**Kick-off: gearshift servo for the 1:10 off-road cars**

Our customers need a small RC servo that moves the selector of a two-speed gearbox. The same unit goes into several cars, so plan for 100,000 a year. It is a five-wire servo: the car's receiver board holds the motor bridge and position loop. It also cuts the drive at the target or after a timed stall.

**Fit**
- Bay: 37 x 16.5 mm, 25 mm deep below the mounting face. One end wall has a 10 mm wide slot for the lead.
- Mounting: four standard grommets in 4.2 mm holes on 44 x 8.2 mm, each open to the end through a 2.4 mm slot. Overall length is at most 55 mm.
- Output: upright on the centre line, 9.25 mm from the middle of the hole pattern toward the lead. Nothing rises more than 15 mm above the mounting face.
- Horn: 25-tooth, 5.9 mm spline, at least 3 mm engaged, held by a 2.5 mm thread-forming screw.
- Lead: at least 110 mm free, ending in a five-way PH-type plug, 2.0 mm pitch. Two ways feed the motor; three carry a 3.3 V analogue position signal.

**Performance**
- Selector load: 5 N on a 12 mm horn. To free a sticking selector, 15 N at 6 V.
- 60° in 0.15 s, unloaded at 6 V.
- At least 80° of travel each way, with end stops that survive a full-speed run-in.
- Free play at the horn under 3° with the motor held.
- Supply 4.8 to 6 V, at most 3 W.
- Mass 25 g.

The car is dusty and damp, but its cover keeps off direct spray. A spring in the selector linkage takes shocks from the gearbox.

The maker is a components firm with a toolroom, machining, gear cutting, presswork, plastics and rubber moulding, and assembly lines. It has regular suppliers of castings, sintered parts, motors, electrical parts and fasteners.

## Design

**What the selector asks of the motor**

Fifteen newtons on a 12 mm horn is 0.18 N m at the spline. The working load of 5 N is 0.06 N m. Sixty degrees in 0.15 s is 67 rpm.

A brushed motor 12 mm across and 15 mm long suits the narrow bay. It gives 2 mN m at stall and 12,000 rpm free, and draws 0.5 A at 6 V, which is the permitted 3 W. At an assumed 65% gear efficiency, the force needs a reduction of at least 0.18 / (0.002 x 0.65) = 138. The speed allows at most 12,000 / 67 = 179. I choose 157:1, which gives 0.204 N m at stall and 60° in 0.13 s.

**Standing the motor up**

A motor lying along the case would fit, but it needs a crown gear, whose mesh depends on position in two directions. A standing motor keeps every shaft parallel, so one moulded deck can set all the centres.

The motor hangs under the deck at the end away from the output. The position sensor hangs beside it, directly under the output, and the gears lie above. A Hall sensor would avoid a wiping contact but needs a magnet and a small board. A 5 kΩ potentiometer gives the board its voltage directly, and its 220° track covers the travel.

**Four stages in a 14 mm room**

The case is 16 mm wide at its upper seam, with 1 mm walls round the gears. The output wheel is 13.45 mm over its teeth and clears each side wall by about 0.2 mm.

Three equal stages would need 5.4:1 each. With a ten-tooth pinion, the output wheel would have 54 teeth in the same diameter, at module 0.24. Its teeth would see about twice the stress of module 0.5, so I use four stages:

- motor to first gear: 9:47, module 0.25
- first to second: 9:40, module 0.3
- second to third: 10:27, module 0.4
- third to output: 10:25, module 0.5

At stall the motor's 2 mN m becomes about 9, 37, 91 and 204 mN m along the train. The last mesh carries 0.204 / 0.00625 = 33 N. With all of it on one tooth tip, the output wheel's root sees 33 / (4.5 x 0.5 x 0.34) = 43 MPa. Plain acetal yields at about 65 MPa but is comfortable only to about 34, and a full-speed run-in would take this root to about 70. Filled with glass, it holds about 100 MPa. The working load gives less than a third of the stall stress, so brief stalls are acceptable and long ones are not. The linkage spring and the board's timed cut-off let me leave out a slip clutch.

Steel gears would be stronger. The moulded set weighs about 2 g; in steel it would weigh about 11 g and take the servo past 30 g. I use glass-filled acetal for the output and second gears, and glass-filled nylon for the third and first. Acetal and nylon then alternate through the plastic meshes.

**A pin above the motor pinion**

The first and third gears share a pin, turning separately. The second gear's pin stands only 0.4 mm from the motor's axis, straight above the pinion. Moving it sideways is no escape, because the second wheel is 12.7 mm across.

A hood on the deck therefore bridges the pinion, 0.25 mm above it, and carries the pin. The second gear has a hollow hub that passes over the hood with about 0.1 mm to spare. The hood is open toward the first wheel all the way up, so that gear drops in from above and the mould needs no slide there.

The centre pin carries about 33 + 17 = 50 N at stall. Taken at the middle of its 10.9 mm span, that is 136 N mm, or about 800 MPa in a 1.2 mm pin. The gear's long bore spreads the load, but this still calls for hardened steel. Both pins press into the deck on three crush flats, and sockets in the roof steady their tops.

**Holding the output and stopping it**

The output runs in the roof at the top and on a collar of the deck at the bottom, with 0.06 mm of play. Its socket is pressed onto the potentiometer's flatted shaft, so nothing is lost between output and sensor. The press is only 0.01 mm, which stretches the socket by 0.5%. Filled acetal breaks at about 2.5%, and under the 1.5% of a 0.03 mm press it could split in time. But a socket only 0.01 mm too wide has no press left, and the sensor could then lag the output slightly, so the grip has to be tested. That shaft must have 0.1 mm of play in its own bush, so that the case takes the side load.

A lug on the output wheel meets two ribs under the roof after 90° each way. At a mean radius of 4.85 mm it strikes with 0.204 / 0.00485 = 42 N at stall. Each rib is 1.2 mm thick and tied to both the side wall and the bearing sleeve. The sleeve is open between the ribs, where the third wheel passes.

**Three shells for 100,000 a year**

At this volume the shells and gears are injection moulded. A two-part case would still need a separate gear plate. I make that plate the deck of a middle shell, between a top case and a bottom cover.

All three shells are 30% glass-filled nylon, with half a degree of draft on the tall walls. Four 1.6 x 22 mm screws rise from recesses in the cover, pass through the middle and bite into the top case. The ears belong to the top case.

The motor pinion is bought in hobbed brass. Motor, potentiometer, pins, screws, capacitor, plug and contacts are also bought.

**The lead**

The lead leaves low at the output end, on the seam between cover and middle case, so neither shell needs a side core for it. A soft outlet sits astride the wall. The shells pinch it by 0.4 mm to grip five 0.8 mm wires and relieve the solder joints. The motor pair runs along the floor, and the sensor wires drop from the potentiometer. A 100 nF capacitor lies across the motor's tags.

**Order of assembly and service**

1. With the middle case deck down, glue in the motor with its pinion and capacitor, then screw in the potentiometer.
2. Turn the case upright over an anvil and press in the pins.
3. Fit the first, second, output and third gears in that order. The third goes last because it overlaps the output wheel. Grease the train.
4. Lower the top case. Its funnels catch the pins.
5. Turn both shells over together, solder the lead, seat the outlet, and fit the cover and screws.

For service, the four screws release all three shells. Three gears then lift out, and the output gear pulls off the sensor's shaft; the motor stays glued.

**Check against the brief**

- **Volume:** suited to 100,000 a year. Only the small outlet needs a drawn core.
- **Bay:** met at nominal size. The body is 36.74 x 16.24 mm at its widest and 22 mm deep. That leaves only 0.13 mm a side, so warp must be watched. Moulding scatter and the nylon's swelling in damp use up the same gap, and all three have to be added up before release. The outlet is 5.7 + 2 x 0.55 = 6.8 mm wide and fits the 10 mm slot.
- **Mounting, length and height:** met, with the given holes, 50 mm over the ears and 13.3 mm above the mounting face.
- **Output and horn:** met. The axis is where asked, and the spline stands 3.7 mm proud, 3.3 mm of it at full depth below the end chamfer.
- **Lead and plug:** met, with about 125 mm free.
- **Force:** 17 N at 6 V by calculation, to be tested. At 4.8 V it falls to about 14 N, still well above the working 5 N.
- **Speed:** 0.13 s by calculation, to be tested. That is at the motor's free speed. Run-up and gear drag have only 0.02 s left, so they must first be worked out from the rotor's inertia and the train's friction.
- **Travel:** met, 90° each way.
- **Stop strength:** not met by calculation, because the run-in isn't worked out yet for the glass-filled gears. With the output, second and first gears in plain acetal and nylon, I estimate 55 MPa in the ribs at stall and 90 MPa in a full-speed run-in, against about 100 MPa for damp filled nylon. The same blow passes through the teeth: with all of it on one tip, the second gear's pinion sees about 47 MPa at stall and would see 47 x 90 / 55 = 77 MPa in the run-in, past plain acetal's yield. The first gear's pinion would go from 43 to 70 MPa, and damp plain nylon yields at about 45. The output wheel would go from 43 to 70 MPa, also past yield. That is why these three gears are glass-filled, in acetal and nylon that both hold about 100 MPa. But stiffer teeth sharpen the blow, and one only 100 / 90 = 1.11 times as hard takes the ribs to their limit, so they are now the weakest point of the design. The run-in has to be worked out again for teeth and ribs. It may call for thicker ribs, which the model doesn't have. Glass also wears the mating teeth, the brass pinion's above all. The run-in is then tested before release, together with wear and the socket's grip on the sensor shaft.
- **Free play:** estimated at 2.5°, to be tested. The 0.5° to spare is only about 0.05 mm at the output wheel's teeth, so the sum needs the scatter of teeth and bearing seats before the moulds are cut.
- **Supply:** 6 x 0.5 = 3 W at stall by the motor's rating, with nothing to spare; to be tested. A motor that draws more would miss the limit, so its supplier has to guarantee 0.5 A as the highest stall current, not the typical one.
- **Mass:** estimated at 22 g plus about 1 g of wire, to be weighed.
- **Dust and damp:** to be tested. There are lapped seams, grease and the soft outlet, but no seals. The upper seam also has no lap for 14.5 mm on each side, beside the first two wheels, where the shells only butt together. If dust gets in, that seam and the output need seals, which the model has no room for yet.

The other trade-off is accuracy. The bearing seats and pin sockets need mould inserts tuned to 0.02 mm, and the sensor shaft's socket needs one tuned to 0.01 mm. Ordinary moulding scatter of 0.1 mm would spoil these fits, so they are measured on the first shots.

design.py (build123d, millimetres) builds the pieces and their assembly, and ends with product, the parts list, where each made piece names the folder of its shop programs. Its other words: bodies: what moves as one, the first standing still; joins: how the copies of a body hold; joints: a tree, each at 0 in the pose drawn; stops: copies that meet at the end of a range; couples: gears, screws, belts and cables; cables: drawn only; order: each copy with the way it comes from, and how far; show: about six seconds of the product at work; part_of: the larger machine; yearly: how many are made in a year; spec: the ratings, loads, sizes and flows of such a product; drives: what moves each axis; tools: tool points with their payload. Part 1 of 2:

FILE: design.py
import math
from collections import namedtuple
from functools import cache

from build123d import *


# Five-wire gearshift servo. The origin is the middle of the bottom face; x runs toward the cable end.

# ---- Case
LENGTH, WIDTH, CORNER = 36.5, 16, 1  # at the top seam
DRAFT = 0.5  # of the tall walls
RIB_DRAFT = 1  # of ears, raised roof, label rim and hood
COVER_SEAM, TOP_SEAM = 4.3, 18.2
SEAM_EDGE = 0.1  # the shells' edges are broken along both seams
TOP_WALL, WALL = 1, 1.3  # top case; middle case and cover
PILOT_FIT, FIT, CLEAR = 0.01, 0.05, 0.1  # a side: at pilots that set the gears' centres; in close laps and pockets; in the others

# ---- Top case
SHOULDER, SIDE_TOP, ROOF = 27, 30.3, 30.8
SIDE_FROM, SIDE_TO = -10, 10.2  # the level part of the side walls
STEP_RUN, STEP_DROP = 0.4, 0.9  # their step at the motor end
ROOF_WIDTH, ROOF_FROM, ROOF_TO = 13.6, -13.6, 16.8
ROOF_FOOT_FROM, ROOF_FOOT_TO = -17.6, 17.7  # at shoulder height
ROOF_WALL = 1.2
EDGE = 0.25  # radius of the outer edges
LABEL_FROM, LABEL_TO, LABEL_RIM, LABEL_HIGH = -12, -3.2, 0.6, 0.35
DIMPLE_X, DIMPLE_D, DIMPLE_DEEP, DIMPLE_PIP = -6, 2.2, 0.25, 0.9
OUTPUT_FROM_END, BOSS_D, BOSS_TOP = 9, 12, 31.6
OVER_EARS, EAR_WIDTH, EAR_Z, EAR_THICK, EAR_CORNER, EAR_COVE = 50, 15.5, 22, 2, 0.7, 0.4
MOUNT_X, MOUNT_Y, MOUNT_D, MOUNT_SLOT = 44, 8.2, 4.2, 2.4  # four slotted holes for servo grommets

# ---- Middle case and cover
DECK_UNDER, NEST_FLOOR = 17, 17.8  # the deck is level with the top seam, and the first wheel lies in a nest in it
HAUNCH, SPIGOT_HIGH, SPIGOT_BREAK = 0.5, 1.6, 3.5
FLOOR, FLOOR_EDGE = 1, 0.6
LIP, LIP_HIGH = 0.6, 0.6  # the cover's lap
SCREW_X, SCREW_Y = 33, 12.6
SCREW_D, SCREW_HEAD, SCREW_HEAD_HIGH, SCREW_PILOT, SCREW_HOLE = 1.6, 3, 1.33, 1.25, 1.8  # thread-forming
CASE_SCREW, POT_SCREW = 22, 5  # lengths
POST_R = 1.7  # of the corner posts, and of the recesses under them
RECESS_DEEP = 1.4
PILOT_TOP, PINS_MEET = 26.2, 12  # the ends of the screws' core pins

# ---- Gear train, 157:1
Stage = namedtuple("Stage", "module pinion wheel centres shift backlash face toward")  # shift is the pinion's; toward is the way from pinion to wheel
STAGE_1 = Stage(0.25, 9, 47, 7.1, 0.4, 0.2, 0.9, 0)  # motor to first gear
STAGE_2 = Stage(0.3, 9, 40, 7.5, 0.4, 0.15, 1.5, 180)  # first to second gear
STAGE_3 = Stage(0.4, 10, 27, STAGE_2.centres, 0.4, 0.1, 2.7, 0)  # second to third gear
STAGE_4 = Stage(0.5, 10, 25, 8.9, 0.35, 0.1, 4.5, 0)  # third gear to output
PINION, WHEEL = True, False
PRESSURE_ANGLE = 20
DEDENDUM, ROOT_GAP, PINION_THINNING = 1.25, 0.25, 0.04  # in modules, like the backlash, whose rest comes off the wheel
LEVEL_GAP, END_PLAY = 0.35, 0.1  # between wheels that pass over each other; at each thrust face
TIP_GAP = 0.2  # round the first wheel
THRUST_D, THRUST_HIGH = 3, 0.15  # the small faces on which the gears bear
PIN_D, PIN_PLAY = 1.2, 0.04  # the play is in the gears, on the diameter
PIN_PRESS, PIN_CRUSH = 0.01, 0.04  # the pins are this tight in the middle case: all round, and on three flats
CENTRE_PIN, FAR_PIN, PIN_TOP = 14, 10, 30
PIN_BOSS_D, ROOF_BOSS_D = 2.9, 3.4
LEAD_IN, SOCKET_LEAD = 0.3, 0.2
ROOF_MOUTH, ROOF_LEAD = 2.2, 0.4  # the funnels that catch the pins as the top case goes on
WEB, RIM = 1.3, 1  # of the cored wheels
GATES, GATE_WELL_D, GATE_WELL_DEEP = 3, 1.4, 0.25  # pin gates in a ring, sunk so that their stubs touch nothing
FIRST_GATE_R, SECOND_GATE_R = 2.6, 4.2


def involute(angle):
    return math.tan(angle) - angle


def wheel_shift(stage):
    """The profile shift with which the wheel meets its pinion at the stage's centres."""
    angle, count = math.radians(PRESSURE_ANGLE), stage.pinion + stage.wheel
    working = math.acos(stage.module * count / 2 * math.cos(angle) / stage.centres)
    return (involute(working) - involute(angle)) * count / (2 * math.tan(angle)) - stage.shift


def pinion_root(stage):
    return stage.module * (stage.pinion / 2 + stage.shift - DEDENDUM)


def wheel_root(stage):
    return stage.module * (stage.wheel / 2 + wheel_shift(stage) - DEDENDUM)


def pinion_tip(stage):
    return stage.centres - wheel_root(stage) - ROOT_GAP * stage.module


def wheel_tip(stage):
    return stage.centres - pinion_root(stage) - ROOT_GAP * stage.module


OUTPUT_X = LENGTH / 2 - OUTPUT_FROM_END
CENTRE_X = OUTPUT_X - STAGE_4.centres
FAR_X = CENTRE_X - STAGE_2.centres
MOTOR_X = CENTRE_X - STAGE_1.centres
NEST_R = wheel_tip(STAGE_1) + TIP_GAP
FIRST_Z = NEST_FLOOR + THRUST_HIGH + END_PLAY  # the undersides of the three gears
SECOND_Z = FIRST_Z + STAGE_1.face + LEVEL_GAP
THIRD_Z = SECOND_Z + STAGE_2.face + LEVEL_GAP
WHEEL_4_TOP = THIRD_Z + STAGE_4.face
WHEEL_3_Z = WHEEL_4_TOP + LEVEL_GAP
THIRD_TOP = WHEEL_3_Z + STAGE_3.face
THIRD_HUB_TOP = THIRD_TOP - 0.4  # sunk, which leaves the roof a deeper socket
SECOND_TOP = THIRD_TOP + THRUST_HIGH
HOOD_R, HOOD_UNDER, HOOD_TOP, FAR_BOSS_TOP = 2.65, 19.55, 20.6, 21.7  # the hood over the motor pinion carries the far pin
CUP_BORE, CUP_D = 6.2, 7.9  # the second gear's hollow hub

# ---- Output
SPLINE_D, SPLINE_ROOT, SPLINE_TEETH, SPLINE_TOP = 5.9, 5.4, 25, 35.3  # 25T servo spline
HORN_HOLE, HORN_HOLE_DEEP = 2, 6.5  # pilot for the horn's thread-forming screw of 2.5
JOURNAL_PLAY = 0.06  # on the diameter, in the top case and on the collar; the moulds' inserts for all bearing seats are tuned to 0.02
COLLAR_D, COLLAR_TOP = 4.6, 22.3
OUTPUT_Z, HUB_D = SECOND_Z, 6.6
WHEEL_4_FACE = 5.2  # wider than its pinion, which backs up its teeth
SENSOR_PRESS, SENSOR_GRIP = 0.01, 2  # the socket is this tight on the potentiometer's D shaft, over this length
SENSOR_RELIEF = 2.4  # the free bore below it
SWING = 90  # each way
LUG_FROM, LUG_TO, LUG_ANGLE, LUG_HIGH = 4.2, 5.5, 60, 2.4
SLEEVE_D, STOP_THICK = 7.9, 1.2  # the sleeve ends in the two stops, and is open between them toward the third gear
STOP_COVE_SLEEVE, STOP_COVE_WALL = 0.2, 0.6  # at both ends of a stop's struck face; the lug passes the first

# ---- Motor, potentiometer and capacitor
MOTOR_D, MOTOR_LONG, MOTOR_CAP = 12, 15, 2
MOTOR_BOSS_D, MOTOR_BOSS_HIGH = 3.6, 0.8
MOTOR_SHAFT_D, MOTOR_SHAFT_LONG = 1, 2.3
MOTOR_HOLE_R, MOTOR_HOLE_D = 4, 1.3  # in its front face
MOTOR_TAG_Y, MOTOR_TAG_WIDE, MOTOR_TAG_LONG = 4.2, 1.5, 0.8
MOTOR_Z = DECK_UNDER
MOTOR_BACK = MOTOR_Z - MOTOR_LONG
RIB, CRADLE_DEEP, CRADLE_WIDE, BACK_RING_BORE = 0.9, 6, 9.4, 4
POT_RIB_PITCH, POT_RIB_LONG, POT_RIB_DEEP = 6, 2.6, 3.2
PINION_LONG, PINION_BORE = 1.3, 0.98
PINION_Z = MOTOR_Z + MOTOR_SHAFT_LONG - PINION_LONG
POT_SIDE, POT_THICK, POT_BUSH_D, POT_BUSH_LONG = 9, 5.2, 3, 4.5
POT_SHAFT_D, POT_SHAFT_FLAT, POT_SHAFT_LONG, POT_FLAT_LONG = 2, 1.5, 9, 4.3
POT_SHAFT_PLAY = 0.1  # in its bush: more than the output gear has, so that collar and top case take the side load
POT_LUG_X, POT_LUG_WIDE, POT_LUG_THICK, POT_ROTOR = 6.15, 3, 0.8, 3
POT_TAG_X, POT_TAG_PITCH, POT_TAG_LONG = -4, 2.5, 3
POT_Z = DECK_UNDER
POT_BACK = POT_Z - POT_THICK
TAG_THICK = 0.3
CAPACITOR, CAPACITOR_X, CAPACITOR_Z = (2.2, 3.8, 3.2), -8.2, 1.2  # from the motor's axis, and above its legs
LEG_D, LEG_PITCH = 0.45, 2.5
SOLDER_Z = MOTOR_BACK - 0.5

# ---- Lead
WIRE_D, WIRE_PITCH = 0.8, 0.85
WIRE_COLOURS = "black", "red", "white", "#f0a818", "#6b3418"
OUTLET_Z, OUTLET_WIDE, OUTLET_HIGH, OUTLET_LONG = 4.6, 5.7, 2.3, 4.6
OUTLET_FLANGE, OUTLET_RIM = 0.8, 0.55
OUTLET_SQUEEZE = 0.4  # the shells pinch the outlet shut on the wires, which relieves the solder joints
OUTLET_X = LENGTH / 2 + 0.15
PLUG_PITCH, PLUG_WIDE, PLUG_LONG, PLUG_HIGH = 2, 11.8, 6.85, 4.5  # JST PH, five ways
PLUG_BODY_WIDE, PLUG_BODY_FROM, PLUG_BODY_TO, PLUG_WIRE_Z = 10.8, 0.7, 4, 2.3
PLUG_GRIP, PLUG_LUG, PLUG_PIN_HOLE, PLUG_FUNNEL = 1.2, 1.4, 0.7, 0.25
PLUG_RIB, PLUG_RIB_PITCH = 0.9, 4.4
LANCE_ROOT, LANCE_WIDE, LANCE_BARB, LANCE_WINDOW, WINDOW_SLIT = 1.7, 1, 0.4, 0.9, 0.4
CONTACT_WIDE, CONTACT_HIGH = 1.3, 2
CONTACT_BACK, CONTACT_CRIMP, CONTACT_BOX, CONTACT_FRONT = 0.5, 2.7, 4.2, 6.1  # from the plug's back
PLUG_AT, PLUG_TURN = (-16.2, -49.5, 0), -69
LEAD = [
    ((28.3, 0.6, 5), 25, 1.1), ((32.6, 0, 5), 40, 1.15), ((40.7, -2.3, 4.5), 55, 0.9), ((47.9, -4.1, 4), 85, WIRE_PITCH),
    ((53, -6.3, 3.5), 90, WIRE_PITCH), ((55.9, -10.1, 3.5), 85, WIRE_PITCH), ((56.3, -15.1, 3), 70, WIRE_PITCH),
    ((54, -20, 3), 60, WIRE_PITCH), ((49.9, -24.9, 3), 75, WIRE_PITCH), ((45.4, -28.3, 3), 100, WIRE_PITCH),
    ((39.9, -30.2, 2.5), 115, WIRE_PITCH), ((33.4, -31.1, 2.5), 100, WIRE_PITCH), ((27.6, -32.6, 2.5), 70, WIRE_PITCH),
    ((20.7, -35.9, 2.5), 50, WIRE_PITCH), ((16, -38.5, 2.5), 60, WIRE_PITCH), ((10.4, -38.9, 2.5), 65, WIRE_PITCH),
    ((4.9, -38.6, 2.5), 75, WIRE_PITCH), ((0.6, -39.7, 2.5), 85, WIRE_PITCH), ((-4.6, -42.4, 2.5), 110, 0.9),
    ((-9.2, -45.7, 2.4), 155, 1.2),
]

ON_BASE = Align.CENTER, Align.CENTER, Align.MIN
HANGING = Align.CENTER, Align.CENTER, Align.MAX


def level(z):
    return Plane.XY.offset(z)


def lean(height, angle=DRAFT):
    return height * math.tan(math.radians(angle))


def polar(radius, angle):
    return radius * math.cos(math.radians(angle)), radius * math.sin(math.radians(angle))


def drafted(sketch, height, angle=DRAFT):
    """A level sketch drawn up by height (down, if negative), its sides leaning in by angle."""
    base = Plane((0, 0, sketch.bounding_box().min.Z), z_dir=(0, 0, math.copysign(1, height)))
    with BuildPart(mode=Mode.PRIVATE) as prism:
        extrude(sketch, abs(height), dir=base.z_dir)
        draft(prism.faces().filter_by(Plane.XY, reverse=True), base, angle)
    return prism.part


def outline(z, inset=0.0, longer=0.0):
    """The case's section at height z. It is widest at the cover seam."""
    grow = lean(TOP_SEAM - COVER_SEAM) - lean(abs(z - COVER_SEAM)) - inset
    with BuildSketch(level(z), mode=Mode.PRIVATE) as section:
        RectangleRounded(LENGTH + 2 * (grow + longer), WIDTH + 2 * grow, max(CORNER + grow, 0.4))
    return section.sketch


def corners(z, reach):
    """The four corners of the case, out to reach from the screws."""
    with BuildSketch(level(z), mode=Mode.PRIVATE) as section:
        with GridLocations(SCREW_X + 6, SCREW_Y + 6, 2, 2):
            RectangleRounded(6 + 2 * reach, 6 + 2 * reach, reach)
    return section.sketch


def room(z, wall, reach=POST_R):
    """The inside of a shell at height z, between its walls and corner posts."""
    inside, posts = outline(z, wall).bounding_box().size, corners(0, reach)
    with BuildSketch(level(z), mode=Mode.PRIVATE) as section:
        Rectangle(inside.X, inside.Y)
        add(posts, mode=Mode.SUBTRACT)
        fillet([v for v in section.vertices() if abs(v.X) > inside.X / 2 - 0.01 or abs(v.Y) > inside.Y / 2 - 0.01], 0.3)
    return section.sketch


def screw_places(z):
    return [(x * SCREW_X / 2, y * SCREW_Y / 2, z) for x in (-1, 1) for y in (-1, 1)]


def turned(points, x=0.0, y=0.0):
    """The (radius, z) points turned about an upright axis."""
    with BuildPart(mode=Mode.PRIVATE) as body:
        with BuildSketch(Plane((x, y, 0), x_dir=(1, 0, 0), z_dir=(0, -1, 0))):
            Polygon(*points, align=None)
        revolve(axis=Axis((x, y, 0), (0, 0, 1)))
    return body.part


def bore(d, mouth, end, x=0.0, y=0.0, lead=LEAD_IN, angle=0.0):
    """An upright hole from its mouth to its end, where it is d across, with a lead-in."""
    wide = d / 2 + lean(abs(end - mouth) - lead, angle)
    return turned([(0, mouth), (wide + 0.6 * lead, mouth), (wide, mouth + math.copysign(lead, end - mouth)), (d / 2, end), (0, end)], x, y)


def deck_socket(x, mouth, length, turn):
    """For a gear pin of that length, which is pressed down to its floor. Its three flats crush, so they still grip where the bore comes out large."""
    r = (PIN_D - PIN_PRESS) / 2
    with BuildPart(mode=Mode.PRIVATE) as socket:
        with BuildSketch(level(mouth)):
            with Locations((x, 0)):
                Circle(r)
                RegularPolygon((PIN_D - PIN_CRUSH) / 2, 3, major_radius=False, rotation=turn, mode=Mode.INTERSECT)
        extrude(amount=PIN_TOP - length - mouth)
        with Locations((x, 0, mouth)):
            Cone(r - SOCKET_LEAD / 2, r + SOCKET_LEAD, 2 * SOCKET_LEAD, align=HANGING)
    return socket.part


def roof_socket(x, mouth):
    """It slips over a gear pin's upper end."""
    r, floor = PIN_D / 2 + PILOT_FIT, PIN_TOP + END_PLAY
    return turned([(0, mouth), (ROOF_MOUTH / 2, mouth), (r, mouth + ROOF_LEAD), (r, floor), (0, floor)], x)


def side_profile(drop=0.0):
    """All that lies under the side walls' top edge, lowered by drop."""
    end = LENGTH / 2 + 1
    step_x, step_z = SIDE_FROM - STEP_RUN, SIDE_TOP - STEP_DROP
    motor_end = SHOULDER - (step_z - SHOULDER) / (LENGTH / 2 + step_x)
    cable_end = SHOULDER - (SIDE_TOP - SHOULDER) / (LENGTH / 2 - SIDE_TO)
    crest = [(end, cable_end), (SIDE_TO, SIDE_TOP), (SIDE_FROM + drop, SIDE_TOP), (step_x + drop, step_z), (-end, motor_end)]
    with BuildPart(mode=Mode.PRIVATE) as prism:
        with BuildSketch(Plane.XZ):
            Polygon((-end, 0), (end, 0), *[(x, z - drop) for x, z in crest], align=None)
        extrude(amount=WIDTH, both=True)
    return prism.part


def roof_block(foot, top, inset=0.0):
    """The raised middle of the roof, or with an inset the room under it."""
    with BuildPart(mode=Mode.PRIVATE) as block:
        for z in (foot, top):
            share = (z - SHOULDER) / (ROOF - SHOULDER)
            start = ROOF_FOOT_FROM + (ROOF_FROM - ROOF_FOOT_FROM) * share + 1.5 * inset
            end = ROOF_FOOT_TO + (ROOF_TO - ROOF_FOOT_TO) * share - inset
            with BuildSketch(level(z)):
                with Locations(((start + end) / 2, 0)):
                    Rectangle(end - start, ROOF_WIDTH + 2 * (lean(ROOF - z, RIB_DRAFT) - inset))
        loft(ruled=True)
    return block.part


def outlet_notch(beyond=1.0):
    """The outlet's way through the end wall, running on beyond it."""
    with BuildPart(mode=Mode.PRIVATE) as notch:
        with BuildSketch(Plane.YZ.offset(OUTLET_X + beyond)):
            with Locations((0, OUTLET_Z)):
                RectangleRounded(OUTLET_WIDE, OUTLET_HIGH - OUTLET_SQUEEZE, 0.3)
        extrude(amount=-WALL - 1 - beyond)
    return notch.part


@cache
def make_top_case():
    ceiling = ROOF - ROOF_WALL
    sleeve_foot, stop_angle = WHEEL_4_TOP + END_PLAY, SWING + LUG_ANGLE / 2
    with BuildPart() as walls:
        add(drafted(outline(EAR_Z), ROOF - EAR_Z))
        add(side_profile(), mode=Mode.INTERSECT)
        crest = walls.edges().filter_by(lambda e: e.bounding_box().min.Z > SHOULDER - 1)
        fillet([e for e in crest if abs(e.center().X) > LENGTH / 2 - CORNER or abs(e.center().Y) > WIDTH / 2 - CORNER], EDGE)
    with BuildPart() as skirt:  # under the ears the end walls lean the other way, to leave the core
        loft([outline(TOP_SEAM, SEAM_EDGE), outline(TOP_SEAM + SEAM_EDGE), outline(EAR_Z, longer=2 * lean(EAR_Z - TOP_SEAM))], ruled=True)
    with BuildPart() as roof:
        add(roof_block(SHOULDER, ROOF))
        fillet(roof.edges().filter_by(lambda e: e.bounding_box().max.Z > SHOULDER + 1), 0.15)
    with BuildPart() as label:  # the rim of the label field
        with BuildSketch(level(ROOF - 0.3), mode=Mode.PRIVATE) as pad:
            with Locations(((LABEL_FROM + LABEL_TO) / 2, 0)):
                RectangleRounded(LABEL_TO - LABEL_FROM, ROOF_WIDTH - 0.06, 0.3)
        add(drafted(pad.sketch, LABEL_HIGH + 0.3, RIB_DRAFT))
        with BuildSketch(level(ROOF + LABEL_HIGH), mode=Mode.PRIVATE) as field:
            with Locations(((LABEL_FROM + LABEL_TO) / 2, 0)):
                RectangleRounded(LABEL_TO - LABEL_FROM - 2 * LABEL_RIM, ROOF_WIDTH - 2 * LABEL_RIM, 0.3)
        add(drafted(field.sketch, -LABEL_HIGH, 10), mode=Mode.SUBTRACT)
        fillet(label.edges().group_by(Axis.Z)[-1], 0.12)
    with BuildPart() as ears:
        with BuildSketch(level(EAR_Z), mode=Mode.PRIVATE) as plan:
            RectangleRounded(OVER_EARS, EAR_WIDTH, EAR_CORNER)
            with GridLocations(MOUNT_X, MOUNT_Y, 2, 2):
                Circle(MOUNT_D / 2, mode=Mode.SUBTRACT)
            with GridLocations(OVER_EARS, MOUNT_Y, 2, 2):
                Rectangle(OVER_EARS - MOUNT_X, MOUNT_SLOT, mode=Mode.SUBTRACT)
            fillet([v for v in plan.vertices() if abs(abs(abs(v.Y) - MOUNT_Y / 2) - MOUNT_SLOT / 2) < 0.01], 0.35)
        add(drafted(plan.sketch, EAR_THICK, RIB_DRAFT))
        fillet(ears.edges().group_by(Axis.Z)[-1], 0.15)
        with BuildSketch(Plane.XZ):  # coves at their roots
            with Locations((0, EAR_Z + EAR_THICK)):
                Rectangle(LENGTH + 2 * EAR_COVE, 2 * EAR_COVE)
            with Locations((0, EAR_Z + EAR_THICK + EAR_COVE)):
                with GridLocations(LENGTH + 2 * EAR_COVE - 0.14, 0, 2, 1):
                    RectangleRounded(2 * EAR_COVE, 2 * EAR_COVE, EAR_COVE - 0.05, mode=Mode.SUBTRACT)
        extrude(amount=WIDTH / 2 - CORNER, both=True)
    with BuildPart() as chamber:  # for the gears
        add(side_profile(TOP_WALL))
        add(roof_block(EAR_Z, ceiling, TOP_WALL))
        add(drafted(room(TOP_SEAM, TOP_WALL), ROOF - TOP_SEAM), mode=Mode.INTERSECT)
    with BuildSketch(level(sleeve_foot)) as stops:  # an open sleeve holds the output wheel down, and its two wings stop the lug
        with Locations((OUTPUT_X, 0)):
            Circle(SLEEVE_D / 2)
            Polygon((0, 0), polar(WIDTH, stop_angle), polar(WIDTH, -stop_angle), align=None, mode=Mode.SUBTRACT)
            for side in (1, -1):
                with Locations(Rot(0, 0, side * stop_angle)):
                    Rectangle(WIDTH, STOP_THICK, align=(Align.MIN, Align.MIN if side > 0 else Align.MAX))
        Rectangle(LENGTH, WIDTH - TOP_WALL, mode=Mode.INTERSECT)
    with BuildPart() as case:
        add([walls.part, skirt.part, roof.part, label.part, ears.part])
        with Locations((OUTPUT_X, 0, ROOF)):
            Cone(BOSS_D / 2, BOSS_D / 2 - 0.05, BOSS_TOP - ROOF, align=ON_BASE)
        fillet(case.edges().group_by(Axis.Z)[-1], EDGE)
        floor = ROOF - DIMPLE_DEEP
        add(turned([(DIMPLE_PIP / 2 - 0.1, ROOF), (DIMPLE_PIP / 2, floor), (DIMPLE_D / 2 - 0.2, floor), (DIMPLE_D / 2, ROOF)], DIMPLE_X), mode=Mode.SUBTRACT)
        add(chamber.part, mode=Mode.SUBTRACT)
        add(drafted(stops.sketch, ceiling + 0.1 - sleeve_foot, -DRAFT))
        for side in (1, -1):
            for cove, reach in (STOP_COVE_SLEEVE, SLEEVE_D / 2), (STOP_COVE_WALL, (WIDTH / 2 - TOP_WALL) / math.sin(math.radians(stop_angle))):
                corner = Vector(*polar(reach, side * stop_angle)) + (OUTPUT_X, 0, (sleeve_foot + ceiling) / 2)
                fillet(min(case.edges(), key=lambda e: (e.center() - corner).length), cove)
        add(bore(SPLINE_D + JOURNAL_PLAY, sleeve_foot, BOSS_TOP, OUTPUT_X, angle=DRAFT), mode=Mode.SUBTRACT)
        for x, mouth in (CENTRE_X, THIRD_HUB_TOP + END_PLAY), (FAR_X, SECOND_TOP + END_PLAY):  # sockets for the gear pins
            with Locations((x, 0, mouth)):
                Cone(ROOF_BOSS_D / 2, ROOF_BOSS_D / 2 + 0.1, ceiling + 0.1 - mouth, align=ON_BASE)
            add(roof_socket(x, mouth), mode=Mode.SUBTRACT)
        for x, y, z in screw_places(TOP_SEAM):
            add(bore(SCREW_PILOT - 0.05, z, PILOT_TOP, x, y, 0.4, DRAFT), mode=Mode.SUBTRACT)
    return case.part


def nest():
    """The room of the first wheel. It is open all the way up, so that the gear drops in from above and no steel is trapped under the hood."""
    return turned([(0, NEST_FLOOR), (NEST_R, NEST_FLOOR), (NEST_R + lean(FAR_BOSS_TOP - NEST_FLOOR), FAR_BOSS_TOP), (0, FAR_BOSS_TOP)], CENTRE_X)


@cache
def make_middle_case():
    under = DECK_UNDER
    with BuildPart() as bay:  # for motor, potentiometer and wires, with haunches under the deck's edge
        inside = outline(under, WALL - 0.01).bounding_box().size
        with Locations((0, 0, under)):
            Box(inside.X + 0.4, inside.Y + 0.4, under, align=HANGING)
        chamfer(bay.edges().group_by(Axis.Z)[-1], HAUNCH + 0.2)
        add(drafted(room(COVER_SEAM, WALL), TOP_SEAM - COVER_SEAM), mode=Mode.INTERSECT)
        for pad in corners(under, POST_R + HAUNCH).faces():
            add(drafted(pad, -HAUNCH, 30), mode=Mode.SUBTRACT)
    with BuildSketch(level(under)) as cradle:  # two curved walls round the motor
        with Locations((MOTOR_X, 0)):
            Circle(MOTOR_D / 2 + FIT + RIB)
            Circle(MOTOR_D / 2 + FIT, mode=Mode.SUBTRACT)
            Rectangle(2 * MOTOR_D, CRADLE_WIDE, mode=Mode.INTERSECT)
    with BuildSketch(level(under + 0.2)) as ribs:  # keep the potentiometer from turning
        with Locations((OUTPUT_X, 0)):
            with GridLocations(POT_RIB_PITCH, POT_SIDE + 2 * CLEAR + POT_RIB_LONG, 2, 2):
                Rectangle(RIB, POT_RIB_LONG)
    with BuildPart() as spigot:  # the deck's rim takes the top case before the pins do; it is open beside the first two wheels
        inset, rim_top = TOP_WALL + FIT, TOP_SEAM + SPIGOT_HIGH
        add(drafted(room(TOP_SEAM, inset, POST_R + FIT), SPIGOT_HIGH, 5))
        chamfer(spigot.edges().group_by(Axis.Z)[-1], SEAM_EDGE)
        add(drafted(room(rim_top, inset + RIB, POST_R + FIT + RIB), -SPIGOT_HIGH, 3), mode=Mode.SUBTRACT)
        with BuildSketch(level(TOP_SEAM), mode=Mode.PRIVATE) as opening:
            with Locations(((CENTRE_X + FAR_X) / 2, 0)):
                Rectangle(STAGE_2.centres + 2 * SPIGOT_BREAK, WIDTH)
        add(drafted(opening.sketch, SPIGOT_HIGH, -5), mode=Mode.SUBTRACT)
    with BuildPart() as case:
        add(drafted(outline(COVER_SEAM), TOP_SEAM - COVER_SEAM))
        chamfer(case.edges().group_by(Axis.Z)[0] + case.edges().group_by(Axis.Z)[-1], SEAM_EDGE)
        add(spigot.part)
        add(bay.part, mode=Mode.SUBTRACT)
        add(drafted(room(COVER_SEAM, WALL - LIP - CLEAR), LIP_HIGH + 2 * CLEAR), mode=Mode.SUBTRACT)  # for the cover's lip
        add(outlet_notch(), mode=Mode.SUBTRACT)
        for wall in cradle.sketch.faces():
            add(drafted(wall, -CRADLE_DEEP))
        for rib in ribs.sketch.faces():
            add(drafted(rib, -POT_RIB_DEEP))
        lead = [e for e in case.edges() if abs(e.center().Z - under + CRADLE_DEEP) < 0.01 and e.geom_type == GeomType.CIRCLE and e.radius < (MOTOR_D + RIB) / 2]
        lead += [e for e in case.edges() if abs(e.center().Z - under - 0.2 + POT_RIB_DEEP) < 0.01 and abs(e.center().Y) < POT_SIDE / 2 + 0.3]
        chamfer(lead, LEAD_IN)
        with Locations((MOTOR_X - MOTOR_HOLE_R, 0, under)):  # clocks the motor
            Cone(MOTOR_HOLE_D / 2 - 2 * CLEAR, MOTOR_HOLE_D / 2 - CLEAR, 0.7, align=HANGING)
        # hood, nest and far pin
        with Locations((MOTOR_X, 0, TOP_SEAM)):
            Cone(HOOD_R, HOOD_R - lean(HOOD_TOP - TOP_SEAM, RIB_DRAFT), HOOD_TOP - TOP_SEAM, align=ON_BASE)
        with Locations((FAR_X, 0, HOOD_TOP)):
            Cone(PIN_BOSS_D / 2 + 0.05, PIN_BOSS_D / 2, FAR_BOSS_TOP - HOOD_TOP, align=ON_BASE)
        add(nest(), mode=Mode.SUBTRACT)
        add(bore(MOTOR_BOSS_D + 2 * PILOT_FIT, under, HOOD_UNDER, MOTOR_X), mode=Mode.SUBTRACT)
        add(deck_socket(FAR_X, FAR_BOSS_TOP, FAR_PIN, 0), mode=Mode.SUBTRACT)
        # centre pin, with the first gear's thrust face
        with Locations((CENTRE_X + 0.5, 0, under)):
            Cone(PIN_BOSS_D / 2 - 0.05, PIN_BOSS_D / 2, under - PIN_TOP + CENTRE_PIN + RIB, align=HANGING)
        with Locations((CENTRE_X, 0, NEST_FLOOR)):
            Cylinder(THRUST_D / 2, THRUST_HIGH, align=ON_BASE)
        add(deck_socket(CENTRE_X, NEST_FLOOR + THRUST_HIGH, CENTRE_PIN, 180), mode=Mode.SUBTRACT)
        # the collar carries the output gear outside and centres the potentiometer inside
        foot, neck = (COLLAR_D / 2 + lean(COLLAR_TOP + END_PLAY - z) for z in (TOP_SEAM, COLLAR_TOP - LEAD_IN))
        add(turned([(0, TOP_SEAM), (foot, TOP_SEAM), (neck, COLLAR_TOP - LEAD_IN), (COLLAR_D / 2 - 0.2, COLLAR_TOP), (0, COLLAR_TOP)], OUTPUT_X))
        add(bore(POT_BUSH_D + PILOT_FIT, under, COLLAR_TOP, OUTPUT_X, angle=DRAFT), mode=Mode.SUBTRACT)
        # boss for the potentiometer's screw
        seat = POT_BACK + POT_LUG_THICK
        with BuildSketch(level(under + 0.2), mode=Mode.PRIVATE) as boss:
            with Locations((OUTPUT_X + POT_LUG_X + 0.4, 0)):
                RectangleRounded(POT_LUG_WIDE + 0.8, POT_LUG_WIDE, 1.2)
                Rectangle(POT_LUG_WIDE / 2 + 0.4, POT_LUG_WIDE, align=(Align.MIN, Align.CENTER))
        add(drafted(boss.sketch, seat - under - 0.2))
        add(bore(SCREW_PILOT, seat, POT_BACK + POT_SCREW + 0.5, OUTPUT_X + POT_LUG_X, 0, 0.5, DRAFT), mode=Mode.SUBTRACT)
        for x, y, z in screw_places(PINS_MEET):  # cored from both ends
            add(bore(SCREW_HOLE, COVER_SEAM, z, x, y, angle=DRAFT), mode=Mode.SUBTRACT)
            add(turned([(0, z), (SCREW_HOLE / 2, z), (SCREW_HOLE / 2 + lean(TOP_SEAM - z), TOP_SEAM), (0, TOP_SEAM)], x, y), mode=Mode.SUBTRACT)
    return case.part


@cache
def make_bottom_cover():
    with BuildPart() as well:
        add(drafted(room(COVER_SEAM, WALL), FLOOR - COVER_SEAM))
        fillet(well.edges().group_by(Axis.Z)[0], EDGE)
        extrude(room(COVER_SEAM, WALL), LIP_HIGH)
        for pad in corners(FLOOR, POST_R + RIB).faces():  # over the screws' recesses
            add(drafted(pad, RECESS_DEEP + RIB - FLOOR, 5), mode=Mode.SUBTRACT)
    with BuildPart() as cover:
        add(drafted(outline(COVER_SEAM), -COVER_SEAM))
        fillet(cover.edges().group_by(Axis.Z)[0], FLOOR_EDGE)
        chamfer(cover.edges().group_by(Axis.Z)[-1], SEAM_EDGE)
        add(drafted(room(COVER_SEAM, WALL - LIP, POST_R + CLEAR), LIP_HIGH, 5))  # the lip
        add(well.part, mode=Mode.SUBTRACT)
        for recess in corners(RECESS_DEEP, POST_R).faces():
            add(drafted(recess, -RECESS_DEEP, -2), mode=Mode.SUBTRACT)
        add(outlet_notch(), mode=Mode.SUBTRACT)
        back, ring = MOTOR_BACK - 2 * CLEAR, BACK_RING_BORE / 2  # a ring backs the motor up
        add(turned([(ring - 0.05, FLOOR), (ring + RIB, FLOOR), (ring + RIB - 0.05, back), (ring + 0.2, back), (ring, back - LEAD_IN)], MOTOR_X))
        for x, y, z in screw_places(RECESS_DEEP):
            add(bore(SCREW_HOLE, z, COVER_SEAM, x, y, angle=DRAFT), mode=Mode.SUBTRACT)
    return cover.part


def teeth(z, stage, pinion):
    """The involute outline of a stage's pinion or wheel, with full-round roots. The pinion turns a tooth to the wheel, and that a gap to it."""
    count, shift = (stage.pinion, stage.shift) if pinion else (stage.wheel, wheel_shift(stage))
    root, tip = (pinion_root(stage), pinion_tip(stage)) if pinion else (wheel_root(stage), wheel_tip(stage))
    angle, step = math.radians(PRESSURE_ANGLE), 360 / count
    base = stage.module * count / 2 * math.cos(angle)
    thinning = PINION_THINNING if pinion else stage.backlash - PINION_THINNING
    half = (math.pi / 2 + 2 * shift * math.tan(angle) - thinning) / count + involute(angle)
    foot, top = (math.sqrt((r / base) ** 2 - 1) for r in (max(base, root + 0.4 * stage.module), tip))
    rolls = [foot + (top - foot) * share for share in (0, 0.3, 0.5, 0.78, 1)]
    flank = [(base * math.hypot(1, roll), math.degrees(half - involute(math.atan(roll)))) for roll in rolls]
    with BuildSketch(level(z), mode=Mode.PRIVATE) as section:
        with BuildLine():
            for k in range(count):
                middle = stage.toward + step * k + (0 if pinion else 180 + step / 2)
                points = [
                    *[polar(r, middle - a) for r, a in flank], polar(tip, middle), *[polar(r, middle + a) for r, a in flank[::-1]],
                    polar(root, middle + step / 2), polar(flank[0][0], middle + step - flank[0][1]),
                ]
                for n in range(0, len(points) - 1, 2):
                    ThreePointArc(*points[n:n + 3])
        make_face()
    return section.sketch


def toothed(stage, pinion, start, end):
    """Teeth from height start to end. At start, where they slide into mesh, their tips are chamfered."""
    tip = pinion_tip(stage) if pinion else wheel_tip(stage)
    way, land = math.copysign(1, end - start), 0.6 * stage.module
    with BuildPart(mode=Mode.PRIVATE) as rim:
        extrude(teeth(min(start, end), stage, pinion), abs(end - start))
        add(turned([(tip - land, start), (tip + land, start), (tip + land, start + 2 * way * land)]), mode=Mode.SUBTRACT)
    return rim.part


def gate_places(radius):
    return [polar(radius, 360 * k / GATES) for k in range(GATES)]


def gate_wells(radius):
    """In a gear's underside."""
    r = GATE_WELL_D / 2
    return [turned([(0, 0), (r, 0), (r - 0.15, GATE_WELL_DEEP), (0, GATE_WELL_DEEP)], x, y) for x, y in gate_places(radius)]


@cache
def make_first_gear():
    top = THIRD_Z - END_PLAY - FIRST_Z
    with BuildPart() as gear:
        add(toothed(STAGE_1, WHEEL, 0, STAGE_1.face))
        add(toothed(STAGE_2, PINION, top - THRUST_HIGH, STAGE_1.face))
        with Locations((0, 0, top)):  # the third gear bears here
            Cylinder(pinion_root(STAGE_2) - 0.03, THRUST_HIGH, align=HANGING)
        add(bore(PIN_D + PIN_PLAY, 0, top), mode=Mode.SUBTRACT)
        add(gate_wells(FIRST_GATE_R), mode=Mode.SUBTRACT)
    return gear.part


@cache
def make_second_gear():
    seat, pinion, top = (z - SECOND_Z for z in (FAR_BOSS_TOP + END_PLAY, WHEEL_3_Z - LEVEL_GAP, SECOND_TOP))
    crown, cup, neck = seat + WEB, CUP_D / 2, pinion_tip(STAGE_3) + 0.05
    with BuildPart() as gear:
        add(toothed(STAGE_2, WHEEL, 0, STAGE_2.face))
        add(turned([(0, STAGE_2.face), (cup, STAGE_2.face), (cup - 0.05, crown - 0.4), (cup - 0.45, crown),
                    (neck + 0.3, crown), (neck + 0.05, crown + 0.25), (neck, pinion), (0, pinion)]))
        add(toothed(STAGE_3, PINION, top - THRUST_HIGH, pinion))
        with Locations((0, 0, top)):
            Cylinder(THRUST_D / 2, THRUST_HIGH, align=HANGING)
        add(bore(CUP_BORE, 0, seat, angle=RIB_DRAFT), mode=Mode.SUBTRACT)
        fillet([e for e in gear.edges() if abs(e.center().Z - seat) < 0.01], 0.4)
        add(bore(PIN_D + PIN_PLAY, seat, top), mode=Mode.SUBTRACT)
        add(gate_wells(SECOND_GATE_R), mode=Mode.SUBTRACT)
    return gear.part


@cache
def make_third_gear():
    wheel, hub_top, face = (z - THIRD_Z for z in (WHEEL_3_Z, THIRD_HUB_TOP, THIRD_TOP))
    web, hub, rim = wheel + WEB, THRUST_D / 2, wheel_root(STAGE_3) - RIM
    with BuildPart() as gear:
        add(toothed(STAGE_4, PINION, 0, wheel))
        add(toothed(STAGE_3, WHEEL, wheel, face))
        add(turned([(0, face), (0, hub_top), (hub, hub_top), (hub + 0.1, web), (rim - 0.1, web), (rim, face)]), mode=Mode.SUBTRACT)
        fillet([e for e in gear.edges().filter_by(GeomType.CIRCLE) if e.is_closed and abs(e.center().Z - web) < 0.01], 0.4)
        add(bore(PIN_D + PIN_PLAY, 0, face), mode=Mode.SUBTRACT)
    return gear.part


def flatted(z, d, over_flat, press=0.0):
    """The section of a D shaft, or of a socket that is smaller by press."""
    with BuildSketch(level(z), mode=Mode.PRIVATE) as section:
        Circle((d - press) / 2)
        with Locations((over_flat - (d + press) / 2, 0)):
            Rectangle(d, 2 * d, align=(Align.MIN, Align.CENTER), mode=Mode.SUBTRACT)
    return section.sketch


@cache
def make_output_gear():
    face, seat, spline, top = (z - OUTPUT_Z for z in (WHEEL_4_TOP, COLLAR_TOP + END_PLAY, BOSS_TOP - 0.2, SPLINE_TOP))
    wheel, rim, step = face - WHEEL_4_FACE, wheel_root(STAGE_4) - RIM, 360 / SPLINE_TEETH
    grip = POT_Z + POT_SHAFT_LONG - SENSOR_GRIP - OUTPUT_Z
    with BuildPart() as serration:
        with BuildSketch(level(spline)):
            tooth = [(SPLINE_ROOT, -0.42), (SPLINE_D - 0.02, -0.13), (SPLINE_D - 0.02, 0.13), (SPLINE_ROOT, 0.42)]
            Polygon(*[polar(d / 2, step * (k + share)) for k in range(SPLINE_TEETH) for d, share in tooth], align=None)
        extrude(amount=top - spline)
        add(turned([(SPLINE_D / 2 - 0.4, top), (SPLINE_D / 2 + 0.1, top - 0.5), (SPLINE_D / 2 + 0.1, top)]), mode=Mode.SUBTRACT)
    with BuildPart() as gear:
        # wheel, cored from below
        extrude(teeth(wheel, STAGE_4, WHEEL), WHEEL_4_FACE)
        add(turned([(0, wheel), (rim, wheel), (rim - 0.1, face - WEB), (0, face - WEB)]), mode=Mode.SUBTRACT)
        Cone(HUB_D / 2 - 0.05, HUB_D / 2, face - WEB, align=ON_BASE)
        fillet([e for e in gear.edges().filter_by(GeomType.CIRCLE) if abs(e.center().Z - face + WEB) < 0.01], 0.4)
        with BuildSketch(level(face)):  # stop lug
            Polygon((0, 0), polar(2 * LUG_TO, -LUG_ANGLE / 2), polar(2 * LUG_TO, LUG_ANGLE / 2), align=None)
            Circle(LUG_TO, mode=Mode.INTERSECT)
            Circle(LUG_FROM, mode=Mode.SUBTRACT)
        extrude(amount=LUG_HIGH)
        with Locations((0, 0, face)):  # journal
            Cone(SPLINE_D / 2 + lean(spline - face), SPLINE_D / 2, spline - face, align=ON_BASE)
        add(serration.part)
        add(bore(HORN_HOLE - 0.1, top, top - HORN_HOLE_DEEP, angle=DRAFT), mode=Mode.SUBTRACT)
        # bore for the deck's collar, and the socket that is pressed onto the potentiometer's shaft
        add(bore(COLLAR_D + JOURNAL_PLAY, 0, seat, angle=DRAFT), mode=Mode.SUBTRACT)
        add(bore(SENSOR_RELIEF, seat, grip - 2 * LEAD_IN, angle=DRAFT), mode=Mode.SUBTRACT)
        socket = [flatted(z, POT_SHAFT_D, POT_SHAFT_FLAT, press) for z, press in ((grip - 2 * LEAD_IN, -LEAD_IN), (grip, SENSOR_PRESS))]
        loft(socket, ruled=True, mode=Mode.SUBTRACT)
        extrude(socket[-1], SENSOR_GRIP + 0.4, mode=Mode.SUBTRACT)
    return gear.part


@cache
def make_cable_outlet():
    """The origin is where the lead leaves the end wall; the two flanges stand astride that wall. It is drawn unsqueezed."""
    inner = -WALL - 2 * FIT
    with BuildPart() as outlet:
        with BuildSketch(Plane.YZ):
            RectangleRounded(OUTLET_WIDE, OUTLET_HIGH, 0.3)
        with BuildSketch(Plane.YZ.offset(OUTLET_LONG)):
            RectangleRounded(OUTLET_WIDE - 0.15, OUTLET_HIGH - 0.15, 0.3)
        loft(ruled=True)
        with BuildSketch(Plane.YZ):
            RectangleRounded(OUTLET_WIDE, OUTLET_HIGH, 0.3)
        extrude(amount=inner)
        with BuildSketch(Plane.YZ, Plane.YZ.offset(inner - OUTLET_FLANGE)):
            RectangleRounded(OUTLET_WIDE + 2 * OUTLET_RIM, OUTLET_HIGH + 2 * OUTLET_RIM, 0.5)
        extrude(amount=OUTLET_FLANGE)
        add(wire_slot(inner - OUTLET_FLANGE, OUTLET_LONG), mode=Mode.SUBTRACT)
    return outlet.part


def wire_slot(start, end):
    with BuildPart(mode=Mode.PRIVATE) as slot:
        with BuildSketch(Plane.YZ.offset(start)):
            SlotOverall(len(WIRE_COLOURS) * WIRE_PITCH + FIT, WIRE_PITCH + FIT)
        extrude(amount=end - start)
    return slot.part


# ---- Bought parts


@cache
def make_motor():
    with BuildPart() as motor:
        Cylinder(MOTOR_D / 2, MOTOR_LONG - MOTOR_CAP, align=HANGING)
        fillet(motor.edges().group_by(Axis.Z)[-1], 0.6)
        with Locations((0, 0, -MOTOR_LONG)):
            Cylinder(MOTOR_D / 2 - 0.15, MOTOR_CAP, align=ON_BASE)  # end cap
        Cylinder(MOTOR_BOSS_D / 2, MOTOR_BOSS_HIGH, align=ON_BASE)
        with Locations((0, 0, -MOTOR_LONG)):
            Cylinder(MOTOR_BOSS_D / 2, MOTOR_BOSS_HIGH, align=HANGING)  # rear bearing
            with GridLocations(0, 2 * MOTOR_TAG_Y, 1, 2):
                Box(MOTOR_TAG_WIDE, TAG_THICK, MOTOR_TAG_LONG, align=HANGING)
        with GridLocations(2 * MOTOR_HOLE_R, 0, 2, 1):
            Cylinder(MOTOR_HOLE_D / 2, 1, align=HANGING, mode=Mode.SUBTRACT)
        with Locations((0, 0, -MOTOR_LONG)):
            Cylinder(MOTOR_SHAFT_D / 2 + 0.02, MOTOR_LONG + MOTOR_BOSS_HIGH, align=ON_BASE, mode=Mode.SUBTRACT)
    return motor.part


@cache
def make_motor_shaft():
    with BuildPart() as shaft:
        with Locations((0, 0, MOTOR_SHAFT_LONG)):
            Cylinder(MOTOR_SHAFT_D / 2, MOTOR_SHAFT_LONG + MOTOR_LONG - END_PLAY, align=HANGING)
        chamfer(shaft.edges().group_by(Axis.Z)[-1], 0.1)
    return shaft.part


@cache
def make_motor_pinion():
    """It is pressed on flush with the shaft's end, its chamfer outward."""
    with BuildPart() as pinion:
        add(toothed(STAGE_1, PINION, PINION_LONG, 0))
        add(bore(PINION_BORE, 0, PINION_LONG, lead=SOCKET_LEAD), mode=Mode.SUBTRACT)
    return pinion.part


@cache
def make_capacitor():
    """Drawn about the motor's axis, with its legs bent to the motor's tags at z = 0."""
    with BuildPart() as capacitor:
        with Locations((CAPACITOR_X, 0, CAPACITOR_Z)):
            Box(*CAPACITOR, align=ON_BASE)
        fillet(capacitor.edges(), 0.6)
        for side in (1, -1):
            root, tag_y = (CAPACITOR_X, side * LEG_PITCH / 2, CAPACITOR_Z + 0.4), side * MOTOR_TAG_Y
            with BuildLine() as leg:
                FilletPolyline(root, (*root[:2], 0), (CAPACITOR_X / 2, tag_y, 0), (-MOTOR_TAG_WIDE / 2, tag_y, 0), radius=0.6)
            with BuildSketch(Plane(root)):
                Circle(LEG_D / 2)
            sweep(path=leg.line)
    return capacitor.part


@cache
def make_potentiometer():
    with BuildPart() as pot:
        with BuildSketch():
            RectangleRounded(POT_SIDE, POT_SIDE, 0.8)
        extrude(amount=-POT_THICK)
        Cylinder(POT_BUSH_D / 2, POT_BUSH_LONG, align=ON_BASE)
        chamfer(pot.edges().group_by(Axis.Z)[-1], 0.15)
        with BuildSketch(level(-POT_THICK)):  # fixing lug
            with Locations((POT_LUG_X / 2, 0)):
                SlotCenterToCenter(POT_LUG_X, POT_LUG_WIDE)
            with Locations((POT_LUG_X, 0)):
                Circle(SCREW_HOLE / 2, mode=Mode.SUBTRACT)
        extrude(amount=POT_LUG_THICK)
        with Locations((POT_TAG_X, 0, -POT_THICK)):
            with GridLocations(0, POT_TAG_PITCH, 1, 3):
                Box(TAG_THICK, 1, POT_TAG_LONG, align=HANGING)
        with Locations((0, 0, POT_BUSH_LONG)):
            Cylinder((POT_SHAFT_D + POT_SHAFT_PLAY) / 2, POT_BUSH_LONG + POT_ROTOR, align=HANGING, mode=Mode.SUBTRACT)
    return pot.part


@cache
def make_potentiometer_shaft():
    with BuildPart() as shaft:
        with Locations((0, 0, POT_SHAFT_LONG - POT_FLAT_LONG)):
            Cylinder(POT_SHAFT_D / 2, POT_SHAFT_LONG - POT_FLAT_LONG + POT_ROTOR - END_PLAY, align=HANGING)
        extrude(flatted(POT_SHAFT_LONG - POT_FLAT_LONG, POT_SHAFT_D, POT_SHAFT_FLAT), POT_FLAT_LONG)
        chamfer(shaft.edges().group_by(Axis.Z)[-1], 0.15)
    return shaft.part


@cache
def make_pin(length):
    with BuildPart() as pin:
        Cylinder(PIN_D / 2, length, align=ON_BASE)
        chamfer(pin.edges().filter_by(GeomType.CIRCLE), 0.12)
    return pin.part


@cache
def make_screw(length):
    """Pan head, cross recess, thread-forming."""
    point, r, head = 0.8 * SCREW_D, SCREW_D / 2, SCREW_HEAD / 2
    with BuildPart() as screw:
        add(turned([(0, -length), (0.15, -length), (r, point - length), (r, 0), (head, 0), (head, SCREW_HEAD_HIGH), (0, SCREW_HEAD_HIGH)]))
        fillet(screw.edges().group_by(Axis.Z)[-1], 0.6)
        for turn in (0, 90):
            with BuildSketch(Plane.XZ.rotated((0, 0, turn))):
                Polygon((-0.85, SCREW_HEAD_HIGH), (-0.25, 0.4), (0.25, 0.4), (0.85, SCREW_HEAD_HIGH), align=None)
            extrude(amount=0.2, both=True, mode=Mode.SUBTRACT)
    return screw.part

def plug_ways():
    return [(k - 2) * PLUG_PITCH for k in range(len(WIRE_COLOURS))]


@cache
def make_plug_housing():
    """The origin is under the middle of its back, where the wires go in; it mates toward -y."""
    way_wide, way_top, tip = CONTACT_WIDE + 2 * FIT, PLUG_WIRE_Z + CONTACT_HIGH / 2 + FIT, FIT - CONTACT_BOX
    from_back, along_way = (Align.CENTER, Align.MAX, Align.MIN), (Align.CENTER, Align.MAX, Align.CENTER)
    with BuildPart() as plug:
        with Locations((0, 0, PLUG_BODY_FROM)):
            Box(PLUG_BODY_WIDE, PLUG_LONG, PLUG_BODY_TO - PLUG_BODY_FROM, align=from_back)
        chamfer(plug.faces().sort_by(Axis.Y)[0].edges(), LEAD_IN)
        Box(PLUG_WIDE, PLUG_GRIP, PLUG_HIGH, align=from_back)  # finger grip
        with GridLocations(PLUG_RIB_PITCH, 0, 2, 1):
            Box(PLUG_RIB, PLUG_LONG - LEAD_IN, PLUG_BODY_FROM, align=from_back)  # polarising ribs
        with Locations((0, LEAD_IN + PLUG_LUG - PLUG_LONG, PLUG_BODY_TO - PLUG_LUG)):
            Box(PLUG_WIDE, PLUG_LUG, PLUG_LUG, align=from_back)  # friction lugs
        for x in plug_ways():
            with Locations((x, 0, PLUG_WIRE_Z)):
                Box(way_wide, CONTACT_FRONT + FIT, CONTACT_HIGH + 2 * FIT, align=along_way, mode=Mode.SUBTRACT)
                Box(PLUG_PIN_HOLE, PLUG_LONG, PLUG_PIN_HOLE, align=along_way, mode=Mode.SUBTRACT)  # for the header's pin
            with Locations((x, -LANCE_ROOT, way_top)):  # a window, with the lance that latches the contact
                Box(way_wide, CONTACT_BOX + LANCE_WINDOW - LANCE_ROOT, PLUG_HIGH, align=from_back, mode=Mode.SUBTRACT)
                Box(WINDOW_SLIT, CONTACT_FRONT - LANCE_ROOT, PLUG_HIGH, align=from_back, mode=Mode.SUBTRACT)
            with BuildSketch(Plane.YZ.offset(x)):
                Polygon((-LANCE_ROOT, PLUG_BODY_TO), (tip, PLUG_BODY_TO), (tip, way_top - LANCE_BARB), (tip + 1, way_top + 0.15), (-LANCE_ROOT, way_top + 0.15), align=None)
            extrude(amount=LANCE_WIDE / 2, both=True)
        chamfer([e for mouth in plug.faces().sort_by(Axis.Y)[0].inner_wires() for e in mouth.edges()], PLUG_FUNNEL)
    return plug.part


@cache
def make_contact():
    """In the housing's coordinates, about the wire's axis."""
    from_back = Align.CENTER, Align.MAX, Align.CENTER
    with BuildPart() as contact:
        with Locations((0, -CONTACT_BOX, 0)):
            Box(CONTACT_WIDE, CONTACT_FRONT - CONTACT_BOX, CONTACT_HIGH, align=from_back)
            Box(0.5, CONTACT_FRONT - CONTACT_BOX, CONTACT_HIGH - 0.5, align=from_back, mode=Mode.SUBTRACT)
        with Locations((0, -CONTACT_BACK, 0.1 - CONTACT_HIGH / 2)):
            Box(CONTACT_WIDE, CONTACT_BOX - CONTACT_BACK, 0.2, align=from_back)
        with BuildSketch(Plane.XZ.offset(CONTACT_BACK)):  # crimp barrel
            with Locations((0, -0.2)):
                RectangleRounded(CONTACT_WIDE, CONTACT_HIGH - 0.4, 0.4)
            Circle(WIRE_D / 2 + 0.02, mode=Mode.SUBTRACT)
        extrude(amount=CONTACT_CRIMP - CONTACT_BACK)
    return contact.part


PLUG = Location(PLUG_AT, (0, 0, PLUG_TURN))


def wire(k):
    """The way of wire k, from its tag inside to its contact in the plug: points, each with its direction."""
    side, along, down = 2 - k, Vector(1, 0, 0), Vector(0, 0, -1)
    y = side * WIRE_PITCH
    if k < 2:  # the motor pair runs along the floor
        tag_y = MOTOR_TAG_Y * (1, -1)[k]
        way = [((MOTOR_X + MOTOR_TAG_WIDE / 2, tag_y, SOLDER_Z), along), ((MOTOR_X + 4, tag_y, SOLDER_Z), along), ((OUTPUT_X - 2, y, SOLDER_Z), along)]
    else:  # the sensor wires drop from the potentiometer
        tag_y = (3 - k) * POT_TAG_PITCH
        way = [((OUTPUT_X + POT_TAG_X, tag_y, POT_BACK - POT_TAG_LONG), down), ((OUTPUT_X + 0.5, (2 * y + tag_y) / 3, OUTLET_Z + 0.6), (1, (y - tag_y) / 7, -0.2))]
    way += [((x, y, OUTLET_Z), along) for x in (OUTLET_X - 3, OUTLET_X + OUTLET_LONG)]
    middles = [Vector(OUTLET_X + OUTLET_LONG, 0, OUTLET_Z), *[Vector(at) for at, _, _ in LEAD], Vector(PLUG_AT) + (0, 0, PLUG_WIRE_Z)]
    points = [Vector(way[-1][0])]
    for before, after, (at, roll, pitch) in zip(middles, middles[2:], LEAD):
        ahead = (after - before).normalized()
        across = ahead.cross(down).normalized().rotate(Axis((0, 0, 0), ahead), roll)
        points.append(Vector(at) + across * (side * pitch))
    entry, crimp = ((PLUG * Location((plug_ways()[k], depth, PLUG_WIRE_Z))).position for depth in (0.3, -CONTACT_CRIMP))
    points.append(entry)
    way += [(at, after - before) for before, at, after in zip(points, points[1:], points[2:])] + [(entry, crimp - entry), (crimp, crimp - entry)]
    return [["case", [round(v, 3) for v in at], [round(v, 3) for v in Vector(heading).normalized()]] for at, heading in way]


if __name__ == "__main__":
    assembly = Compound(children=[
        Location((0, 0, 0)) * make_middle_case(),  # Middle case-1
        Location((0, 0, 0)) * make_top_case(),  # Top case-1
        Location((0, 0, 0)) * make_bottom_cover(),  # Bottom cover-1
        *[Location(at, (180, 0, 0)) * make_screw(CASE_SCREW) for at in screw_places(RECESS_DEEP)],  # Case screw
        Location((OUTPUT_X, 0, OUTPUT_Z)) * make_output_gear(),  # Output gear-1
        Location((CENTRE_X, 0, THIRD_Z)) * make_third_gear(),  # Third gear-1
        Location((FAR_X, 0, SECOND_Z)) * make_second_gear(),  # Second gear-1
        Location((CENTRE_X, 0, FIRST_Z)) * make_first_gear(),  # First gear-1
        Location((CENTRE_X, 0, PIN_TOP - CENTRE_PIN)) * make_pin(CENTRE_PIN),  # Centre pin-1
        Location((FAR_X, 0, PIN_TOP - FAR_PIN)) * make_pin(FAR_PIN),  # Far pin-1
        Location((MOTOR_X, 0, MOTOR_Z)) * make_motor(),  # Motor-1
        Location((MOTOR_X, 0, MOTOR_Z)) * make_motor_shaft(),  # Motor shaft-1
        Location((MOTOR_X, 0, PINION_Z)) * make_motor_pinion(),  # Motor pinion-1
        Location((MOTOR_X, 0, SOLDER_Z)) * make_capacitor(),  # Capacitor-1
        Location((OUTPUT_X, 0, POT_Z)) * make_potentiometer(),  # Potentiometer-1
        Location((OUTPUT_X, 0, POT_Z)) * make_potentiometer_shaft(),  # Potentiometer shaft-1
        Location((OUTPUT_X + POT_LUG_X, 0, POT_BACK), (180, 0, 0)) * make_screw(POT_SCREW),  # Potentiometer screw-1
        Location((OUTLET_X, 0, OUTLET_Z)) * make_cable_outlet(),  # Cable outlet-1
        PLUG * make_plug_housing(),  # Plug housing-1
        *[PLUG * Location((x, 0, PLUG_WIRE_Z)) * make_contact() for x in plug_ways()],  # Plug contact
    ])

CASE_PLASTIC = {"material": "PA6-GF30", "finish": "black plastic"}
VOLTS, STALL_AMPS, MOTOR_RPM, MOTOR_STALL, EFFICIENCY = 6, 0.5, 12000, 0.002, 0.65
MOTOR = f"brushed DC motor {MOTOR_D} x {MOTOR_LONG}, {VOLTS} V, {MOTOR_RPM} rpm, stall {1000 * MOTOR_STALL:g} mN m at {STALL_AMPS} A, shaft {MOTOR_SHAFT_D}"
POT = f"servo potentiometer {POT_SIDE} mm, 5k linear over 220 degrees, 0.05 W, D shaft {POT_SHAFT_D}"
RATIO = math.prod(stage.wheel / stage.pinion for stage in (STAGE_1, STAGE_2, STAGE_3, STAGE_4))
STALL = MOTOR_STALL * RATIO * EFFICIENCY  # N m at the spline
CONTACTS = [f"Plug contact-{k + 1}" for k in range(len(WIRE_COLOURS))]
UP, DOWN = [0, 0, 1], [0, 0, -1]

product = {
    "name": "Five-wire gearshift servo, 25 g",
    "yearly": 100000,
    "part_of": "1:10 off-road model car",
    "pieces": {
        "Top case": {"folder": "top_case", **CASE_PLASTIC},
        "Middle case": {"folder": "middle_case", **CASE_PLASTIC},
        "Bottom cover": {"folder": "bottom_cover", **CASE_PLASTIC},
        # Root stress at stall, in MPa: with one pair of teeth carrying, and in brackets with all of it on one tip. Rated load gives a third.
        "Output gear": {"folder": "output_gear", "material": "acetal (POM-GF25)", "finish": "white plastic"},  # wheel 31 (43)
        "Third gear": {"folder": "third_gear", "material": "PA6-GF30", "finish": "white plastic"},  # pinion 29 (46), wheel 35 (49)
        "Second gear": {"folder": "second_gear", "material": "acetal (POM-GF25)", "finish": "white plastic"},  # pinion 29 (47), wheel 26 (36)
        "First gear": {"folder": "first_gear", "material": "PA6-GF30", "finish": "white plastic"},  # pinion 28 (43), wheel 14 (20)
        "Cable outlet": {"folder": "cable_outlet", "material": "TPE", "finish": "black rubber"},
        "Case screw": {"bought": f"TAPPING {SCREW_D}x{CASE_SCREW}", "finish": "blackened steel"},
        "Potentiometer screw": {"bought": f"TAPPING {SCREW_D}x{POT_SCREW}", "finish": "zinc steel"},
        "Centre pin": {"bought": f"hardened and ground steel pin {PIN_D} x {CENTRE_PIN}", "material": "hardened steel, 60 HRC", "finish": "ground steel", "grams": 0.12},
        "Far pin": {"bought": f"hardened and ground steel pin {PIN_D} x {FAR_PIN}", "material": "hardened steel, 60 HRC", "finish": "ground steel", "grams": 0.09},
        "Motor": {"bought": MOTOR, "material": "steel", "finish": "zinc steel", "grams": 7.8},
        "Motor shaft": {"bought": MOTOR, "material": "steel", "finish": "steel", "grams": 0.11},
        "Motor pinion": {"bought": f"hobbed brass motor pinion, module {STAGE_1.module}, {STAGE_1.pinion} teeth, bore {PINION_BORE}", "material": "brass", "finish": "brass", "grams": 0.04},
        "Capacitor": {"bought": "ceramic capacitor 100 nF 50 V, radial leads", "material": "ceramic", "finish": "#d9a520 plastic", "grams": 0.15},
        "Potentiometer": {"bought": POT, "material": "PBT-GF30", "finish": "dark grey plastic", "grams": 1.3},
        "Potentiometer shaft": {"bought": POT, "material": "brass", "finish": "brass", "grams": 0.2},
        "Plug housing": {"bought": "JST PH plug housing PHR-5, 5 ways, 2.0 pitch, 2 A", "material": "PA6", "finish": "white plastic", "grams": 0.2},
        "Plug contact": {"bought": "crimp contact JST SPH-002T, 2 A, 30 to 24 AWG", "material": "phosphor bronze", "finish": "tin", "grams": 0.04},
    },
    "bodies": {
        "case": ["Middle case-1"],
        "output": ["Output gear-1", "Potentiometer shaft-1"],
        "third gear": ["Third gear-1"],
        "second gear": ["Second gear-1"],
        "first gear": ["First gear-1"],
        "rotor": ["Motor shaft-1", "Motor pinion-1"],
    },
    "joins": [
        ["Motor pinion-1", "Motor shaft-1", "press"],
        ["Output gear-1", "Potentiometer shaft-1", "press"],  # no lost motion between output and sensor
        ["Centre pin-1", "Middle case-1", "press"],
        ["Far pin-1", "Middle case-1", "press"],
        ["Motor-1", "Middle case-1", "glue"],
        ["Capacitor-1", "Motor-1", "solder"],
        *[[contact, "Plug housing-1", "snap"] for contact in CONTACTS],
    ],
